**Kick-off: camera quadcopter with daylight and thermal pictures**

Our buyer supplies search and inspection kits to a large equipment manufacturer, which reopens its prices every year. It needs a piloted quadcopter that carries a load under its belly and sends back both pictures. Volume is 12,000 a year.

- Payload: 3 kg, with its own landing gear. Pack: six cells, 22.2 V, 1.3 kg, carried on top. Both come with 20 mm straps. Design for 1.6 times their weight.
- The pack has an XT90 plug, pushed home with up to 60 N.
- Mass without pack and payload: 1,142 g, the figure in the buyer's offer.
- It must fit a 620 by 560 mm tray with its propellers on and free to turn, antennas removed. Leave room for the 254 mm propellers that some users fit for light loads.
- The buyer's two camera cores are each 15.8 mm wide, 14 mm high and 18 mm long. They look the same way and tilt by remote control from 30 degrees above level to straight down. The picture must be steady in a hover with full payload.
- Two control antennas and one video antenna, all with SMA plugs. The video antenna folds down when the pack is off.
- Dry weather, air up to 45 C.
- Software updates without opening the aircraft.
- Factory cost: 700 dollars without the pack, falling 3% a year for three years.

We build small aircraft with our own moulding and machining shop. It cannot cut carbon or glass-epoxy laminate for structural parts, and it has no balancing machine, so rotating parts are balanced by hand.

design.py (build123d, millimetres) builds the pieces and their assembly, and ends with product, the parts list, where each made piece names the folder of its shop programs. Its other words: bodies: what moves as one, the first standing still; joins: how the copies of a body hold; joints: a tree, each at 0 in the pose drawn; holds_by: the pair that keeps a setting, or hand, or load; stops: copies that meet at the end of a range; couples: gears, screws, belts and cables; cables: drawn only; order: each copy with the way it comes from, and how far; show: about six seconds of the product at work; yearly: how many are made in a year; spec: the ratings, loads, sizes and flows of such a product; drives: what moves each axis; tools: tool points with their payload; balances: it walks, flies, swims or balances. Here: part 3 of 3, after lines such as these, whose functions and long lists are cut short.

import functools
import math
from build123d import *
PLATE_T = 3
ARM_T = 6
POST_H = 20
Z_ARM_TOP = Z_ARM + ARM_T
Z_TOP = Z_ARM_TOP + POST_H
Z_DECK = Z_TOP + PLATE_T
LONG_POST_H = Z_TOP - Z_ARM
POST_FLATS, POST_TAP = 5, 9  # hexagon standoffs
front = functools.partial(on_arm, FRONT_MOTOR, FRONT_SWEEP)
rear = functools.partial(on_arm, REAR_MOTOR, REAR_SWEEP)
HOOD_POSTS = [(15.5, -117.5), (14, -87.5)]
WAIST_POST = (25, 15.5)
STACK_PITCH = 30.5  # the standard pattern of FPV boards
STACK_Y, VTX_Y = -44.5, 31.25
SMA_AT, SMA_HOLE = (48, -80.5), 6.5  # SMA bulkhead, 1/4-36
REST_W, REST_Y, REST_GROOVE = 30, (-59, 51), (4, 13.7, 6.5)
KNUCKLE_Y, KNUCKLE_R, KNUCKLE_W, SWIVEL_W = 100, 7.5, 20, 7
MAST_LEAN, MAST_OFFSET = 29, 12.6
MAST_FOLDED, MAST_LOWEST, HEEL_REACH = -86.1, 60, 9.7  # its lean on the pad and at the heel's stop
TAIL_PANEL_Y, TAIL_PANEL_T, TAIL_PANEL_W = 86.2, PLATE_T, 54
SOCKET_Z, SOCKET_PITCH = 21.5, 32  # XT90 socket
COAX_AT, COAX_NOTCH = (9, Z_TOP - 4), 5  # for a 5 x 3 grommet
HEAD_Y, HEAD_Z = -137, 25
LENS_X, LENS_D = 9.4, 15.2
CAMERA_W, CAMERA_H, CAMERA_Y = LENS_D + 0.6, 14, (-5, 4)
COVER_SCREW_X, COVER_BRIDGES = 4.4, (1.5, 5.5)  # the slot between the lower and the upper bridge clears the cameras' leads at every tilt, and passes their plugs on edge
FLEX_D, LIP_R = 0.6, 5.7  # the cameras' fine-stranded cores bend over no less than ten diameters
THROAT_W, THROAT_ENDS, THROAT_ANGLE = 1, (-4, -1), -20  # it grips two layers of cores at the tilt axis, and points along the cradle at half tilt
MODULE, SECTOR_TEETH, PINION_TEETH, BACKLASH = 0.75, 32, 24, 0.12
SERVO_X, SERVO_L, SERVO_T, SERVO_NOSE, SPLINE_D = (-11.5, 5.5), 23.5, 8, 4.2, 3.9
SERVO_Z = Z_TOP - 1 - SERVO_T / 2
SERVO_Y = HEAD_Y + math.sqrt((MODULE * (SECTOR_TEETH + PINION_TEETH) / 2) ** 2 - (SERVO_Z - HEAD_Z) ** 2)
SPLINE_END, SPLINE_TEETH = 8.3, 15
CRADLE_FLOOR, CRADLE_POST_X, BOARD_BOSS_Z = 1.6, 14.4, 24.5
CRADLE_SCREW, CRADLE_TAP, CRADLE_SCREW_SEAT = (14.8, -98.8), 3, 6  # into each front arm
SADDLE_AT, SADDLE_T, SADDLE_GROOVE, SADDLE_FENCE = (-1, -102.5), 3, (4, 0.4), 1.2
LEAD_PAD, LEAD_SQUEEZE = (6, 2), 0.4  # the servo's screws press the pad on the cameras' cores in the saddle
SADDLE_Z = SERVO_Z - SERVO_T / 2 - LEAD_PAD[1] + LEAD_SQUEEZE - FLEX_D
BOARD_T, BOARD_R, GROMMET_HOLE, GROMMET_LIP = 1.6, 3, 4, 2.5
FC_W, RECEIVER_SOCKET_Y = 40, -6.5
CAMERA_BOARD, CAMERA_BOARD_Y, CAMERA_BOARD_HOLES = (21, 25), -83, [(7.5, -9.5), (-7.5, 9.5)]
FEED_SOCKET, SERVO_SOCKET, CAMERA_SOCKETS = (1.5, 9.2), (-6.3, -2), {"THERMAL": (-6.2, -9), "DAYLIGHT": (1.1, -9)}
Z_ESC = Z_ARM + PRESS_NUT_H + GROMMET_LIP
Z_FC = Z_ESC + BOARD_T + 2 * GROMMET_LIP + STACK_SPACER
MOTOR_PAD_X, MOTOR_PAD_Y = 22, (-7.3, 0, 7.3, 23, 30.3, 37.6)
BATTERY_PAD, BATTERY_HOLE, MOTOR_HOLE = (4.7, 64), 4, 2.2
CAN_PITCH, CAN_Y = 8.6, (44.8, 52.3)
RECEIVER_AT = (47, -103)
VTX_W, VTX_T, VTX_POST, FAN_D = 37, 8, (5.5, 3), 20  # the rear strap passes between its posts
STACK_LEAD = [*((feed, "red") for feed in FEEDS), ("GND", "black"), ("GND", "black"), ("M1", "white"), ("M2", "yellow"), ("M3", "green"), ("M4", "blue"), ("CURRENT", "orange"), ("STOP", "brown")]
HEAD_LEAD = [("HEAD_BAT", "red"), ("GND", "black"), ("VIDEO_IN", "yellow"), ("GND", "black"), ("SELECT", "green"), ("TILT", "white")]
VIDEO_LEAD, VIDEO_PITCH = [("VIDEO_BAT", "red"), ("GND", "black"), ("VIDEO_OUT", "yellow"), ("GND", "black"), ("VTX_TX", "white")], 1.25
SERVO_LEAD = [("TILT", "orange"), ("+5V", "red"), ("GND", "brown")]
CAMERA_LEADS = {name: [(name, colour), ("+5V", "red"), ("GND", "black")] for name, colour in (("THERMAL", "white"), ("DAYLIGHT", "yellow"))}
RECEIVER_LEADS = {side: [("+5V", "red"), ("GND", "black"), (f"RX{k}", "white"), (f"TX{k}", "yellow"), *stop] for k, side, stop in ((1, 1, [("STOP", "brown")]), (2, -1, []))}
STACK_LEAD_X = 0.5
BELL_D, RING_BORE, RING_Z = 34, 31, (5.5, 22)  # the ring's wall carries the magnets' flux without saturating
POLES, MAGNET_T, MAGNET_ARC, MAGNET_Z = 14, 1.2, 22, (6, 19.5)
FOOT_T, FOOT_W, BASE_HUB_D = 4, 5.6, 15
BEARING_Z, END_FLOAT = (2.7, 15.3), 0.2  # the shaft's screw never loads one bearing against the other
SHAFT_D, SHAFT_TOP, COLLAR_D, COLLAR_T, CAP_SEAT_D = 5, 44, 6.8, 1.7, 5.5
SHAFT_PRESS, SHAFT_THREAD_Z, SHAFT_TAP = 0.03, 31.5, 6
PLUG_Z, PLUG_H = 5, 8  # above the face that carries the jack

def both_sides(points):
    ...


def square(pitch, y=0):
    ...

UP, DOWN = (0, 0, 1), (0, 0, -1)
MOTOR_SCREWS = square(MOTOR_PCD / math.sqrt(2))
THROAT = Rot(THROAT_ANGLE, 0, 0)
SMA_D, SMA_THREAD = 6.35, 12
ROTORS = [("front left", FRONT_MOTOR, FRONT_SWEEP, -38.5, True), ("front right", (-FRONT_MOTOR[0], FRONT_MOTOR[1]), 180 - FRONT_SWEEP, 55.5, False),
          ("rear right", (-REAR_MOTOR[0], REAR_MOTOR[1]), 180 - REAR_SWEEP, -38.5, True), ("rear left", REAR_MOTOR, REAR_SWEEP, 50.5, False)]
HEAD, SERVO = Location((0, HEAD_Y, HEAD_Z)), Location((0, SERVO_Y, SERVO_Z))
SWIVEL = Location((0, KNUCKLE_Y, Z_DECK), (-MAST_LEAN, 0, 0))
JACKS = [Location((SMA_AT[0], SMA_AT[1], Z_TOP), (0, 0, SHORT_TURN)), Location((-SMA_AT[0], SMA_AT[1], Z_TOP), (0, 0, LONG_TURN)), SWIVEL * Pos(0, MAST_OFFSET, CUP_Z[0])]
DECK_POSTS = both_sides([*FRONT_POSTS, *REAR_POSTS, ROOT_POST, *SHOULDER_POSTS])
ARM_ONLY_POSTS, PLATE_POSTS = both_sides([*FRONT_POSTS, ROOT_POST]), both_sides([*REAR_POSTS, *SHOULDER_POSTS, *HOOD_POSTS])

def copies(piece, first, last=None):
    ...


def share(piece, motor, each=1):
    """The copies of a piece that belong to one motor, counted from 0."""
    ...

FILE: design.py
def made(name, material, finish, **more):
    return {name: {"folder": name.lower().replace(" ", "_"), "material": material, "finish": finish, **more}}


def bought(name, what, finish, material=None, grams=None, *threads):
    sheet = {"bought": what, "finish": finish, "material": material, "grams": grams, "threads": list(threads)}
    return {name: {key: value for key, value in sheet.items() if value}}


def thread(d, start, end, male=False):
    return {"male": male, "d": d, "pitch": {2: 0.4, 2.5: 0.45, 3: 0.5, 5: 0.8, SMA_D: 0.706}[d], "from": list(start), "to": list(end)}


def camera_threads(side):
    x = side * (LENS_X + CAMERA_W / 2)
    return thread(2, (x, 0, 0), (x - side * 6, 0, 0)), thread(2, (side * COVER_SCREW_X, CAMERA_Y[1], 0), (side * COVER_SCREW_X, CAMERA_Y[1] - 4, 0))


def lead(d, finish, *points, riding=()):
    """A cable through the points, heading from each one's forerunner to its follower; the first ones may ride on moving bodies."""
    ways = [(Vector(points[min(k + 1, len(points) - 1)]) - Vector(p)).normalized() if k == 0 else (Vector(p) - Vector(points[k - 1])).normalized() for k, p in enumerate(points)]
    ways = [(a + b).normalized() for a, b in zip(ways, [*ways[1:], ways[-1]])]
    bodies = [*riding, *["frame"] * (len(points) - len(riding))]
    return {"d": d, "finish": finish, "through": [[body, [round(v, 2) for v in p], [round(v, 3) for v in way]] for body, p, way in zip(bodies, points, ways)]}


def ribbon(cores, *points, across=(1, 0, 0)):
    """Thin cores side by side, at the pitch of their plugs."""
    return [lead(CORE_D, f"{colour} silicone", *(tuple(Vector(p) + Vector(across) * (k - (len(cores) - 1) / 2)) for p in points)) for k, (_, colour) in enumerate(cores)]


def sided(side, points):
    return [(side * x, y, z) for x, y, z in points]


CORE_D, PHASE_D, PHASE_Z, ESC_TOP, FC_TOP = 0.8, 2, Z_ARM_TOP + 1.1, Z_ESC + BOARD_T, Z_FC + BOARD_T


def front_phase(k):
    t, y, x = (k - 1) * 2.1, STACK_Y + MOTOR_PAD_Y[k], MOTOR_PAD_X + k * 2.3
    run = [(*front(s, t), PHASE_Z) for s in (-12.2, -30, -75, -120)] + [(*front(-150, t + 4), PHASE_Z), (*front(-172, t + 7), PHASE_Z), (x + 2.6 - k, -64 + 1.6 * k, PHASE_Z), (x + 0.3, -58 + k, PHASE_Z)]
    return [*run, *([(x + 0.3, y - 9, PHASE_Z)] if k == 2 else []), (MOTOR_PAD_X, y, ESC_TOP + PHASE_D / 2)]


def rear_phase(k):
    """Side by side along the arm, then one above the other between the long standoff and the capacitors."""
    t, y, x, z = (k - 1) * 2.1, STACK_Y + MOTOR_PAD_Y[5 - k], 17.6 - k * 2.1, PHASE_Z + 1 + k * 2.1
    run = [(*rear(s, t), PHASE_Z) for s in (-12.2, -30, -76, -120, -160)] + [(x + 3.5, 58 + k, PHASE_Z), (x, 44, PHASE_Z + k), (18.4, 26, z), (20.5, WAIST_POST[1], z), (22.7, STACK_Y + CAN_Y[1], z)]
    return [*run, (22.6, y + 6, z), (MOTOR_PAD_X, y, ESC_TOP + PHASE_D / 2)]


def world(place, *point):
    return tuple((place * Pos(*point)).position)


BATTERY_Y = STACK_Y + BATTERY_PAD[1]
CAMERA_BOARD_TOP = BOARD_BOSS_Z + BOARD_T
# Each lead between the frame and the deck has a loop that lets the deck lift 60 mm, to reach its plug on the flight controller.
RECEIVER_LOOP = [(RECEIVER_AT[0] + x, RECEIVER_AT[1], Z_TOP - drop) for x, drop in ((9.5, 2), (15, 2.8), (18.5, 7.5), (15, 12), (0, 13), (-14, 13))]
RECEIVER_WAY = [*RECEIVER_LOOP, (20.6, -91, 28), (20.4, -78, FC_TOP + 1), (20.8, -67, FC_TOP + 1.2), (24.8, -56, FC_TOP + 1.4), *((FC_W / 2 + reach, STACK_Y + RECEIVER_SOCKET_Y, FC_TOP + 1.5) for reach in (2, -1))]
RECEIVER_COAX = [(RECEIVER_AT[0], RECEIVER_AT[1] + y, Z_TOP - drop) for y, drop in ((5.5, 2), (9, 3), (12.5, 9))] + [(SMA_AT[0], SMA_AT[1] - y, Z_TOP - drop) for y, drop in ((4.6, 14), (0, 9.5), (0, 7))]
VIDEO_LOOP = [(-17, 23), (-9, 22.5), (-5.5, 26), (-9, 29.5), (-15.5, 29.8), (-18.5, 32.6), (-15.5, 35.4), (4, 35)]  # ahead of the capacitors, then over them
VIDEO_WAY = [(0, STACK_Y + 19, FC_TOP + 2), (0, STACK_Y + 22.5, FC_TOP + 1.2), *((0, y, z) for y, z in VIDEO_LOOP), (0, VTX_Y - VTX_W / 2, Z_TOP - 5)]
CAMERA_CORES = [(colour, side, CAMERA_SOCKETS[name], way) for side, name in ((-1, "THERMAL"), (1, "DAYLIGHT")) for way, (_, colour) in enumerate(CAMERA_LEADS[name], -1)]


def over_socket(socket, *heights):
    """Points above an upright socket of the camera board."""
    return [(socket[0], CAMERA_BOARD_Y + socket[1], CAMERA_BOARD_TOP + z) for z in heights]


def camera_core(k):
    """From a camera's back, forward under it and into the guide's throat; in a free bow to the saddle; and up to its socket behind the servo.
    Only the bow flexes. It has over 2 mm to spare."""
    (colour, side, (socket_x, socket_y), way), (front_y, back), (saddle_x, saddle_y) = CAMERA_CORES[k], CAMERA_Y, SADDLE_AT
    x, layer, flat, end = (way + 0.5) * FLEX_D, side * THROAT_W / 4, saddle_x + (k - 2.5) * FLEX_D, socket_x + way
    lane, low = side * 2.9 + way * FLEX_D, -7.2 - side * way * 0.3
    fixed = [(side * LENS_X + way, back, -4.5), (side * (LENS_X - 2) + way, back + 1.9, -5), (lane + side, back + 1.2, low + 0.8), (lane, back - 2, low), (lane, front_y - 1, low), (lane - 1.2 * side, front_y - 3.8, -4), (x, front_y - 3.5 - layer, 0.5)]
    tilting = [*(world(HEAD, *p) for p in fixed), *(world(HEAD * THROAT, x, y, layer) for y in (THROAT_ENDS[0] - 2.4, *THROAT_ENDS, 0))]
    bow = [(x, HEAD_Y + 15.5, HEAD_Z + 1.2 + layer), ((x + flat) / 2, HEAD_Y + 23.5, HEAD_Z - 2.6 + layer), *((flat, saddle_y + reach * SADDLE_T / 2, SADDLE_Z + FLEX_D / 2) for reach in (-1, 1))]
    rise = [((flat + end) / 2, saddle_y + 4.5, SADDLE_Z + 1), *((end, CAMERA_BOARD_Y + socket_y - reach, CAMERA_BOARD_TOP + z) for reach, z in ((4.4, 5.4), (2.2, 8.2)))]
    return lead(FLEX_D, f"{colour} silicone", *tilting, *bow, *rise, *over_socket((end, socket_y), 6, 2), riding=["head"] * len(tilting))


def video_coax():
    """From the jack, round the knuckle and through the grommet to the transmitter, with a bight that pays out as the antenna folds."""
    x, z = COAX_AT
    turning = [world(JACKS[2], 0, 0, -7), world(SWIVEL, 0, MAST_OFFSET, -0.5), world(SWIVEL, 1, MAST_OFFSET - 1.8, -6.4)]
    bight = [(x + 5, 76, z - 1), (x + 14, 73, z - 2), (x + 20, 67, z - 2), (x + 13, 61.5, z - 1.5), (x - 3, 59, z - 1)]
    return lead(1.8, "brown plastic", *turning, (x / 2, KNUCKLE_Y - 1, Z_DECK - MAST_OFFSET), (x - 1, KNUCKLE_Y - 6, z - 2.4), (x, TAIL_PANEL_Y + TAIL_PANEL_T + 1, z), (x, TAIL_PANEL_Y - 2.5, z), *bight, (0, VTX_Y + VTX_W / 2 + 3, z - 1), (0, VTX_Y + VTX_W / 2, z - 1), riding=["antenna"] * len(turning))


#   Battery, 6 cells, 22.2 V (25.2 V full), 62 A in a loaded hover and 120 A for the seconds of full thrust: XT90 socket, two 10 AWG leads, speed controller.
#   On that board eight polymer capacitors of 220 uF, two ceramics at every half-bridge and a surge diode lie across it.
#   The pack is not part of the aircraft. The motors' circuit has no fuse, since one that blew would drop it. Shunts of 0.19 milliohm in the return measure the pack's current:
#   the flight controller holds it to 120 A and shows amperes and charge used.
#   Each motor, 32 A at full thrust and 82 A in its windings while it speeds up on part of the voltage: its own three-phase bridge and shunt on the speed controller, three 18 AWG silicone leads.
#   Its controller cuts its pulses short at 84 to 102 A, and switches its bridge off if it finds no back-EMF, as with a fouled propeller; the other three run on.
#   Battery, three feeds with a fuse each: eleven-way harness from the speed controller to the flight controller, with the four throttle signals, the current signal and the stop line.
#   0.2 A through the 1 A fuse, to the flight controller's regulators, 5 V 0.6 A and 3.3 V: processor, gyro, barometer, and both receivers by four-way leads, the left one's with a fifth core for the stop line.
#   0.4 A through each 0.75 A fuse, across the flight controller: to the video transmitter, with the video signal; and to the camera board, with the servo and select signals.
#   5 V 2 A, from the camera board's regulator: the tilt servo (0.8 A at stall) by its own lead, and both cameras by a three-way lead of 32 AWG and a plug each, through the pod's cover.
#   Coaxial leads join each receiver and the transmitter to its jack.
#   There is no stop button on the aircraft: the pilot's arming switch or loss of the link stops the motors through the flight controller, and the battery plug cuts everything.
#   The pilot's second switch stops them through the left receiver's stop line, which crosses the flight controller's board without touching its processor. Only a run of 2 ms pulses trips it.
CABLES = [
    *[lead(PHASE_D, "black silicone", *sided(side, way(k))) for side in (1, -1) for way in (front_phase, rear_phase) for k in range(3)],
    *[lead(5, colour, *sided(side, [(5.5, TAIL_PANEL_Y - 15, SOCKET_Z), (5.6, 66, SOCKET_Z), (8.2, 46, SOCKET_Z), (6, BATTERY_Y + 10, SOCKET_Z), (BATTERY_PAD[0], BATTERY_Y, ESC_TOP + 2.5)]))
      for side, colour in ((1, "red silicone"), (-1, "black silicone"))],  # bowed, since the board floats
    *ribbon(STACK_LEAD, *((STACK_LEAD_X, STACK_Y - reach, z) for reach, z in ((20, ESC_TOP + 1.5), (22, ESC_TOP + 1.7), (24.6, (ESC_TOP + Z_FC) / 2), (22, Z_FC - 1.6), (19, Z_FC - 1.5)))),
    *ribbon(HEAD_LEAD, (0, STACK_Y - 19, FC_TOP + 1.5), (0, STACK_Y - 21, FC_TOP + 1.6), (0, STACK_Y - 23.6, FC_TOP + 4.4), (FEED_SOCKET[0] / 2, CAMERA_BOARD_Y + FEED_SOCKET[1] + 3, Z_TOP - 2.5), *over_socket(FEED_SOCKET, 7, 2)),
    *ribbon(VIDEO_LEAD, *VIDEO_WAY, across=(VIDEO_PITCH, 0, 0)),
    *[core for side, cores in RECEIVER_LEADS.items() for core in ribbon(cores, *sided(side, RECEIVER_WAY), across=(1, side, 0))],
    *[lead(1.2, "black plastic", *sided(side, RECEIVER_COAX)) for side in (1, -1)],
    video_coax(),
    *ribbon(SERVO_LEAD, (-2.5, SERVO_Y - SERVO_NOSE + SERVO_L, SERVO_Z), (-2.5, -92, SERVO_Z + 1.5), (SERVO_SOCKET[0] + 1.5, -87.5, SERVO_Z + 1.5), *over_socket(SERVO_SOCKET, 5.5, 2)),
    *map(camera_core, range(len(CAMERA_CORES))),
]

NYLON, GREY, BLACK, STEEL = "PA6-GF30", "#55575b plastic", "#1c1c1e plastic", "blackened steel"
ALLOY = "aluminium 6061-T6"
LAMINATE = "phenolic laminate"
STATOR, SERVO_UNIT = "wound stator 2814, 12 slots, 1300 KV, 25.2 V, 41 A, 82 A peak", "slim wing servo 8 mm with two flat lugs, metal gears, 5 V, 0.25 N m, 180 deg"
DAYLIGHT, THERMAL = "analogue daylight camera core with lens, 5 V 0.6 W", "analogue thermal camera core with lens, 5 V 0.8 W"
AERIALS = {"Short dipole": "short dipole antenna on a stalk, SMA plug", "Long dipole": "long dipole antenna on a stalk, SMA plug", "Video antenna": "5.8 GHz mushroom antenna, SMA plug"}
SCREWS = {"Arm screw": "ISO7380 M3x12", "Frame screw": "ISO7380 M3x16", "Waist screw": "ISO7380 M3x8", "Deck screw": "ISO7380 M3x8", "Hood screw": "ISO7380 M3x12", "Rest screw": "ISO10642 M3x8", "Stop screw": "ISO7380 M3x10",
          "Knuckle bolt": "ISO4762 M3x18", "Knuckle nut": "ISO10511 M3", "Socket screw": "ISO7380 M3x8", "Motor screw": "ISO7380 M3x10", "Shaft screw": "ISO7380 M2.5x5", "Cheek screw": "TAPPING 2.2x9.5", "Pinion screw": "ISO4762 M2x4",
          "Cover screw": "ISO4762 M2x5", "Pivot screw": "ISO4762 M2x10", "Board screw": "TAPPING 2.2x6.5", "Stack screw": "ISO10642 M3x25", "Stack lock nut": "ISO10511 M3", "Transmitter screw": "ISO7380 M3x8",
          "Servo screw": "TAPPING 2.2x6.5", "Cradle screw": "ISO7380 M3x6"}
PIECES = [
    *[made(name, ALLOY, "#46484c anodised") for name in ("Bottom plate", "Rear arm")],
    *[made(name, LAMINATE, "#46484c plastic") for name in ("Top plate", "Tail panel")],
    made("Front arm", ALLOY, "#46484c anodised", threads=[thread(CRADLE_TAP, (*CRADLE_SCREW, 0), (*CRADLE_SCREW, ARM_T))]),
    *[made(f"{side} {name}", NYLON, GREY) for side in ("Left", "Right") for name in ("front fairing", "rear fairing", "cheek")],
    *[made(f"{side} waist panel", "PA6", "#3c3d40 plastic") for side in ("Left", "Right")],
    *[made(name, NYLON, GREY) for name in ("Hood", "Belly rest", "Tail bracket", "Antenna swivel", "Servo cradle", "Pod shell", "Clockwise propeller", "Anticlockwise propeller")],
    made("Battery stop", NYLON, BLACK), made("Pod cover", "acetal (POM)", BLACK), made("Pinion", "PA6", BLACK), made("Deck pad", "foam", "#4e4f52 rubber"), made("Pivot sleeve", "brass C360", "brass"),
    made("Lead guide", "silicone", "black silicone"), bought("Lead pad", "FOOT {}x{}".format(*LEAD_PAD), "black rubber"),
    made("Gap pad", "silicone", "grey silicone"),  # a soft, heat-conducting grade
    made("Heat sink", "aluminium 3003-H14", "black anodised"),
    made("Motor base", "aluminium 6061-T6", "black anodised", threads=[thread(3, (x, y, 0), (x, y, FOOT_T)) for x, y in MOTOR_SCREWS]),
    made("Bell cap", "aluminium 7075-T6", "black anodised"), made("Magnet ring", "mild steel S235", "#141416 paint"),
    made("Motor shaft", "alloy steel 42CrMo4", STEEL, threads=[thread(5, (0, 0, SHAFT_THREAD_Z), (0, 0, SHAFT_TOP), True), thread(2.5, (0, 0, BEARING_Z[0]), (0, 0, BEARING_Z[0] + SHAFT_TAP))]),
    *[made(name, "FR4", "black plastic") for name in ("Speed controller", "Flight controller", "Camera board")],
    *[bought(name, size, STEEL) for name, size in SCREWS.items()],
    bought("Press nut", "CLINCH M3", STEEL),  # the broaching kind, with a knurled shank for laminate and aluminium
    bought("Coax grommet", "slit rubber grommet for a 5 mm hole, 5 x 3, 3 mm panel", "black rubber", "rubber", 0.2),
    {"Pivot spring washer": {"bought": "curved spring washer 4.2 x 8 x 0.15", "finish": "steel", "material": "stainless spring steel 301", "grams": 0.04, "flexible": True}},
    bought("Knuckle washer", "ISO7089 M3", STEEL), bought("Shaft washer", "ISO7089 M2.5", "brass"), bought("Bearing inner ring", "BEARING 685", "steel"), bought("Bearing outer ring", "BEARING 685", "steel"),
    *[bought(name, f"aluminium hexagon spacer M3 x {h}, threaded, {POST_FLATS} across flats", "black anodised", "aluminium", grams, thread(3, (0, 0, 0), (0, 0, POST_TAP)), thread(3, (0, 0, h), (0, 0, h - POST_TAP)))
      for name, h, grams in (("Standoff", POST_H, 0.9), ("Long standoff", LONG_POST_H, 1.25))],
    bought("Stator", STATOR, "grey steel", "electrical steel", 27), bought("Windings", STATOR, "copper", "copper", 17),
    bought("Magnet", "arc magnet N52H 13.5 x 6 x 1.2", "nickel", "neodymium", 0.7),
    bought("Propeller nut", "flanged nylon-insert lock nut M5", "black anodised", "aluminium", 0.9, thread(5, (0, 0, 0), (0, 0, 7.6))),  # right-handed on all four: the insert locks it, as the motors also brake
    bought("Grommet", "damping grommet M3 x 6.6 for a 4 mm board hole", "blue silicone", "silicone", 0.1), bought("Stack spacer", "nylon spacer M3 x 3", "black plastic", "PA6", 0.1),
    bought("Servo case", SERVO_UNIT, "black anodised", "aluminium", 7.6), bought("Servo output", SERVO_UNIT, "steel", "steel", 0.4, thread(2, (SPLINE_END, 0, 0), (SPLINE_END - 4, 0, 0))),
    bought("Daylight camera", DAYLIGHT, "#3c3d40 plastic", "aluminium", 6, *camera_threads(1)), bought("Daylight lens", DAYLIGHT, "#101418 plastic", "glass", 0.1),
    bought("Thermal camera", THERMAL, "#3c3d40 plastic", "aluminium", 9, *camera_threads(-1)), bought("Thermal lens", THERMAL, "chrome", "germanium", 0.5),
    bought("Receiver", "control receiver with serial port and one pulse output, 5 V 0.3 W", "black plastic", "FR4", 2),
    bought("Video transmitter", "5.8 GHz analogue video transmitter with heat sink and fan, 7 to 36 V, 8 W", "black anodised", "aluminium", 22, *(thread(3, (x, y, 0), (x, y, -6.5)) for x, y in square(STACK_PITCH))),
    bought("Battery socket", "XT90 panel socket, 90 A, 120 A peak", "yellow plastic", "PA6", 13, *(thread(3, (x, 0, 0), (x, 0, -4)) for x in (-SOCKET_PITCH / 2, SOCKET_PITCH / 2))),
    bought("Antenna jack", "SMA bulkhead jack for coaxial lead", "gold", "brass", 3, thread(SMA_D, (0, 0, 0), (0, 0, SMA_THREAD), True)),
    bought("Jack nut", "SMA panel nut 1/4-36", "gold", "brass", 0.4, thread(SMA_D, (0, 0, 0), (0, 0, 1.8))),
    *[bought(f"{name} plug", what, "gold", "brass", 2.5, thread(SMA_D, (0, 0, 0), (0, 0, SMA_THREAD - PLATE_T - PLUG_Z))) for name, what in AERIALS.items()],
    *[bought(f"{name} stalk", what, BLACK, "copper and PVC", 4.5) for name, what in AERIALS.items()],
    bought("Short dipole", AERIALS["Short dipole"], "#3c3d40 plastic", "steel wire and PVC", 4), bought("Long dipole", AERIALS["Long dipole"], "#3c3d40 plastic", "steel wire and PVC", 6),
    bought("Video antenna cap", AERIALS["Video antenna"], "#3c3d40 plastic", "ABS", 4),
]
PROPELLERS = ["Clockwise propeller-1", "Anticlockwise propeller-1", "Clockwise propeller-2", "Anticlockwise propeller-2"]


def put(what, way=None, travel=40):
    return {"put": what if isinstance(what, list) else [what], **({"from": [round(v, 4) for v in way], "travel": travel} if way else {})}


def motor_steps(m):
    one = lambda piece: f"{piece}-{m + 1}"
    bearings = list(zip(share("Bearing outer ring", m, 2), share("Bearing inner ring", m, 2)))
    bell = [put(one("Motor shaft")), put(one("Bell cap"), UP), put(one("Magnet ring"), DOWN), put(share("Magnet", m, POLES), DOWN)]
    motor = [put(one("Motor base")), put(list(bearings[1]), UP), put([one("Stator"), one("Windings")], UP),
             {"group": one("bell"), "steps": bell}, put("@" + one("bell"), UP),  # a sleeve through the empty lower seat backs the upper inner ring and guides the shaft
             put(list(bearings[0]), DOWN),  # pushed on both rings at once, with the base held by its feet and the shaft's tip backed
             put(one("Shaft washer"), DOWN), put(one("Shaft screw"), DOWN)]
    return [{"group": one("motor"), "steps": motor}, put("@" + one("motor"), UP), put(share("Motor screw", m, 4), DOWN)]


LEFT, RIGHT, FORE, AFT = (1, 0, 0), (-1, 0, 0), (0, -1, 0), (0, 1, 0)
MAST = (0, math.sin(math.radians(MAST_LEAN)), math.cos(math.radians(MAST_LEAN)))
POD_STEPS = [put("Pod shell-1"), put(["Daylight camera-1", "Daylight lens-1"], AFT), put(["Thermal camera-1", "Thermal lens-1"], AFT), put("Lead guide-1", AFT), put("Pod cover-1", AFT), put(copies("Cover screw", 1, 2), AFT),
             *[put(f"{piece}-{k}", way) for k, way in ((1, LEFT), (2, RIGHT)) for piece in ("Pivot sleeve", "Pivot screw", "Pivot spring washer")]]
HEAD_STEPS = [  # the cameras' leads are laid in the cradle's saddle and plugged in before the servo covers them
    put("Servo cradle-1"), put("Camera board-1", UP), put(copies("Board screw", 1, 2), UP), put("Right cheek-1", RIGHT), put(copies("Cheek screw", 3, 4), RIGHT),
    {"group": "pod", "steps": POD_STEPS}, put("@pod", LEFT, 50),
    {"group": "servo unit", "steps": [put(["Servo case-1", "Servo output-1"]), put("Lead pad-1", DOWN)]}, put("@servo unit", UP), put(copies("Servo screw", 1, 2), UP), put("Pinion-1", LEFT), put("Pinion screw-1", LEFT),
    put("Left cheek-1", LEFT), put(copies("Cheek screw", 1, 2), LEFT)]
KNUCKLE_STEPS = [put("Antenna swivel-1"), put("Jack nut-3", MAST), put("Antenna jack-3", [-v for v in MAST]), put("Tail bracket-1", FORE),
                 put("Knuckle washer-1", LEFT), put("Knuckle bolt-1", LEFT), put("Knuckle washer-2", RIGHT), put("Knuckle nut-1", RIGHT)]
DECK_STEPS = [
    put("Top plate-1"), put(copies("Press nut", 8, 11), DOWN), put("Video transmitter-1", DOWN), put(copies("Transmitter screw", 1, 4), UP), put(copies("Antenna jack", 1, 2), DOWN), put(copies("Jack nut", 1, 2), UP), put(copies("Receiver", 1, 2), DOWN),
    {"group": "knuckle", "steps": KNUCKLE_STEPS}, put("@knuckle", UP), put("Battery stop-1", UP), put(copies("Stop screw", 1, 4), UP)]
STANDOFF_AT = {at: f"Standoff-{k}" for k, at in enumerate(ARM_ONLY_POSTS + PLATE_POSTS, 1)} | dict(zip(both_sides([WAIST_POST]), copies("Long standoff", 1, 2)))
POST_SCREWS = {"Arm screw": ARM_ONLY_POSTS, "Frame screw": PLATE_POSTS, "Waist screw": both_sides([WAIST_POST]), "Deck screw": DECK_POSTS + both_sides([WAIST_POST]), "Hood screw": both_sides(HOOD_POSTS)}
LOCKED = [
    *[(f"{screw}-{k}", STANDOFF_AT[at]) for screw, posts in POST_SCREWS.items() for k, at in enumerate(posts, 1)],
    *[(screw, f"Motor base-{m + 1}") for m in range(4) for screw in share("Motor screw", m, 4)], *[(f"Shaft screw-{m}", f"Motor shaft-{m}") for m in range(1, 5)],
    *zip([*copies("Rest screw", 1, 3), *copies("Stack screw", 1, 4), *copies("Stop screw", 1, 4)], copies("Press nut", 1, 11)),
    *[(screw, "Video transmitter-1") for screw in copies("Transmitter screw", 1, 4)], *[(screw, "Battery socket-1") for screw in copies("Socket screw", 1, 2)],
    *[(f"{screw}-{k}", f"{kind} camera-1") for screw in ("Pivot screw", "Cover screw") for k, kind in ((1, "Daylight"), (2, "Thermal"))], ("Pinion screw-1", "Servo output-1"),
    *zip(copies("Cradle screw", 1, 2), copies("Front arm", 1, 2))]

product = {
    "name": "Camera quadcopter with tilting daylight and thermal head",
    "yearly": 12000,
    "pieces": {name: sheet for piece in PIECES for name, sheet in piece.items()},
    "bodies": {
        "frame": ["Bottom plate-1"],
        **{f"{name} rotor": [PROPELLERS[m], *share("Magnet", m, POLES), *share("Bearing inner ring", m, 2), *(f"{piece}-{m + 1}" for piece in ("Motor shaft", "Shaft washer", "Shaft screw", "Bell cap", "Magnet ring", "Propeller nut"))] for m, (name, *_) in enumerate(ROTORS)},
        "head": ["Pod shell-1", "Pod cover-1", "Lead guide-1", "Daylight camera-1", "Daylight lens-1", "Thermal camera-1", "Thermal lens-1", *copies("Cover screw", 1, 2), *copies("Pivot sleeve", 1, 2), *copies("Pivot screw", 1, 2)],
        "pinion": ["Servo output-1", "Pinion-1", "Pinion screw-1"],
        "antenna": ["Antenna swivel-1", "Antenna jack-3", "Jack nut-3", "Video antenna plug-1", "Video antenna stalk-1", "Video antenna cap-1"]},
    "joins": [
        *[[f"{a}-{m}", f"{b}-{m}", how] for m in range(1, 5) for a, b, how in (("Stator", "Motor base", "glue"), ("Bell cap", "Motor shaft", "press"), ("Magnet ring", "Bell cap", "press"))],  # the ring with retaining compound as well
        *[[magnet, f"Magnet ring-{m + 1}", "glue"] for m in range(4) for magnet in share("Magnet", m, POLES)],
        *[[ring, f"Motor base-{m + 1}", "press"] for m in range(4) for ring in share("Bearing outer ring", m, 2)],
        *[[ring, f"Motor shaft-{m + 1}", "press"] for m in range(4) for ring in share("Bearing inner ring", m, 2)],  # a push fit, js5: the balls keep the rings in place, and the bell draws out by hand
        *[[nut, "Bottom plate-1", "press"] for nut in copies("Press nut", 1, 7)], *[[nut, "Top plate-1", "press"] for nut in copies("Press nut", 8, 11)],
        *[[f"{side} waist panel-1", plate, "snap"] for side in ("Left", "Right") for plate in ("Top plate-1", "Bottom plate-1")],
        *[[screw, tapped, "glue"] for screw, tapped in LOCKED],  # thread locker, which a key undoes: a weak grade in the deck and hood screws, so that the standoffs stay on their lower screws
        *[[f"{kind} lens-1", f"{kind} camera-1", "glue"] for kind in ("Daylight", "Thermal")],  # held in its barrel, as sold
        ["Heat sink-1", "Bottom plate-1", "glue"],  # heat-conducting acrylic tape
        ["Deck pad-1", "Top plate-1", "glue"], ["Lead pad-1", "Servo case-1", "glue"], *[[receiver, "Top plate-1", "glue"] for receiver in copies("Receiver", 1, 2)]],  # adhesive tape
    "joints": [
        *[{"name": name, "type": "hinge", "on": "frame", "moves": f"{name} rotor", "at": [*at, Z_ARM_TOP + RING_Z[0]], "axis": [0, 0, -1 if clockwise else 1]} for name, at, _, _, clockwise in ROTORS],
        {"name": "tilt", "type": "hinge", "on": "frame", "moves": "head", "at": [0, HEAD_Y, HEAD_Z], "axis": [1, 0, 0], "range": [-40, 90]},
        {"name": "servo", "type": "hinge", "on": "frame", "moves": "pinion", "at": [0, SERVO_Y, SERVO_Z], "axis": [1, 0, 0]},
        {"name": "antenna lean", "type": "hinge", "on": "frame", "moves": "antenna", "at": [0, KNUCKLE_Y, Z_DECK], "axis": [-1, 0, 0], "range": [MAST_FOLDED - MAST_LEAN, MAST_LOWEST - MAST_LEAN], "holds_by": ["Tail bracket-1", "Antenna swivel-1"]}],
    "stops": [{"joint": "antenna lean", "at": MAST_FOLDED - MAST_LEAN, "between": ["Video antenna cap-1", "Deck pad-1"]}, {"joint": "antenna lean", "at": MAST_LOWEST - MAST_LEAN, "between": ["Antenna swivel-1", "Top plate-1"]}],
    "couples": [{"follows": "servo", "drive": "tilt", "ratio": -SECTOR_TEETH / PINION_TEETH, "between": ["Pinion-1", "Pod cover-1"]}],
    "drives": [
        *[{"joint": name, "by": [f"Stator-{m + 1}", f"Magnet ring-{m + 1}"], "rated": 0.3, "peak": 0.6, "speed": 22000 * 6} for m, (name, *_) in enumerate(ROTORS)],
        {"joint": "tilt", "by": ["Servo case-1", "Servo output-1"], "rated": 0.11, "peak": 0.3, "speed": 450}],
    "tools": [{"on": "Belly rest-1", "at": [0, sum(REST_Y) / 2, REST_GROOVE[2]], "payload_kg": 3}],
    "balances": True,
    "cables": CABLES,

    "order": [
        put("Bottom plate-1"), put(copies("Press nut", 1, 7), UP), put(copies("Stack screw", 1, 4), DOWN),
        put([*copies("Frame screw", 1, 12), *copies("Waist screw", 1, 2)], DOWN),  # the screws stand in a nest: they locate the arms, and a socket runs the standoffs down on them
        put([*copies("Front arm", 1, 2), *copies("Rear arm", 1, 2)], UP), put(copies("Arm screw", 1, 6), DOWN), put([*copies("Standoff", 1, 18), *copies("Long standoff", 1, 2)], UP),
        *[step for m in range(4) for step in motor_steps(m)],
        put("Heat sink-1", UP), put("Gap pad-1", UP),
        {"group": "speed controller", "steps": [put("Speed controller-1"), put(copies("Grommet", 1, 4), UP, 10)]}, put("@speed controller", UP), put(copies("Stack spacer", 1, 4), UP),
        {"group": "flight controller", "steps": [put("Flight controller-1"), put(copies("Grommet", 5, 8), UP, 10)]}, put("@flight controller", UP), put(copies("Stack lock nut", 1, 4), UP),
        {"group": "head", "steps": HEAD_STEPS}, put("@head", UP), put(copies("Cradle screw", 1, 2), UP),
        put([f"{side} {end} fairing-1" for side in ("Left", "Right") for end in ("front", "rear")], UP),
        {"group": "tail panel", "steps": [put("Tail panel-1"), put("Battery socket-1", FORE), put(copies("Socket screw", 1, 2), AFT), put("Coax grommet-1", UP, 15)]}, put("@tail panel", UP),
        {"group": "deck", "steps": DECK_STEPS}, put("@deck", UP), put(copies("Deck screw", 1, 16), UP), put("Hood-1", UP), put(copies("Hood screw", 1, 4), UP),
        put("Left waist panel-1", LEFT, 15), put("Right waist panel-1", RIGHT, 15), put("Deck pad-1", UP), put("Belly rest-1", DOWN), put(copies("Rest screw", 1, 3), DOWN),
        *[put([f"{name} plug-1", f"{name} stalk-1", f"{name}-1"], UP, 20) for name in ("Short dipole", "Long dipole")], put(["Video antenna plug-1", "Video antenna stalk-1", "Video antenna cap-1"], MAST, 20),
        put(PROPELLERS, UP), put(copies("Propeller nut", 1, 4), UP)],
    "show": [{"move": {**{name: turn for name, *_ in ROTORS}, "tilt": tilt}, "seconds": seconds, "steady": True} for turn, tilt, seconds in ((540, -40, 1.2), (1800, 90, 2), (2520, 90, 1), (3600, 0, 1.8))],
    "spec": {"grams": 1142, "volts": 22.2, "loads": [
        *[{"on": f"Motor base-{m + 1}", "newtons": 21, "way": [0, 0, 1]} for m in range(4)],
        {"on": "Belly rest-1", "newtons": 47, "way": [0, 0, -1]}, {"on": "Deck pad-1", "newtons": 21, "way": [0, 0, -1]}, {"on": "Battery socket-1", "newtons": 60, "way": [0, -1, 0]}]},
}
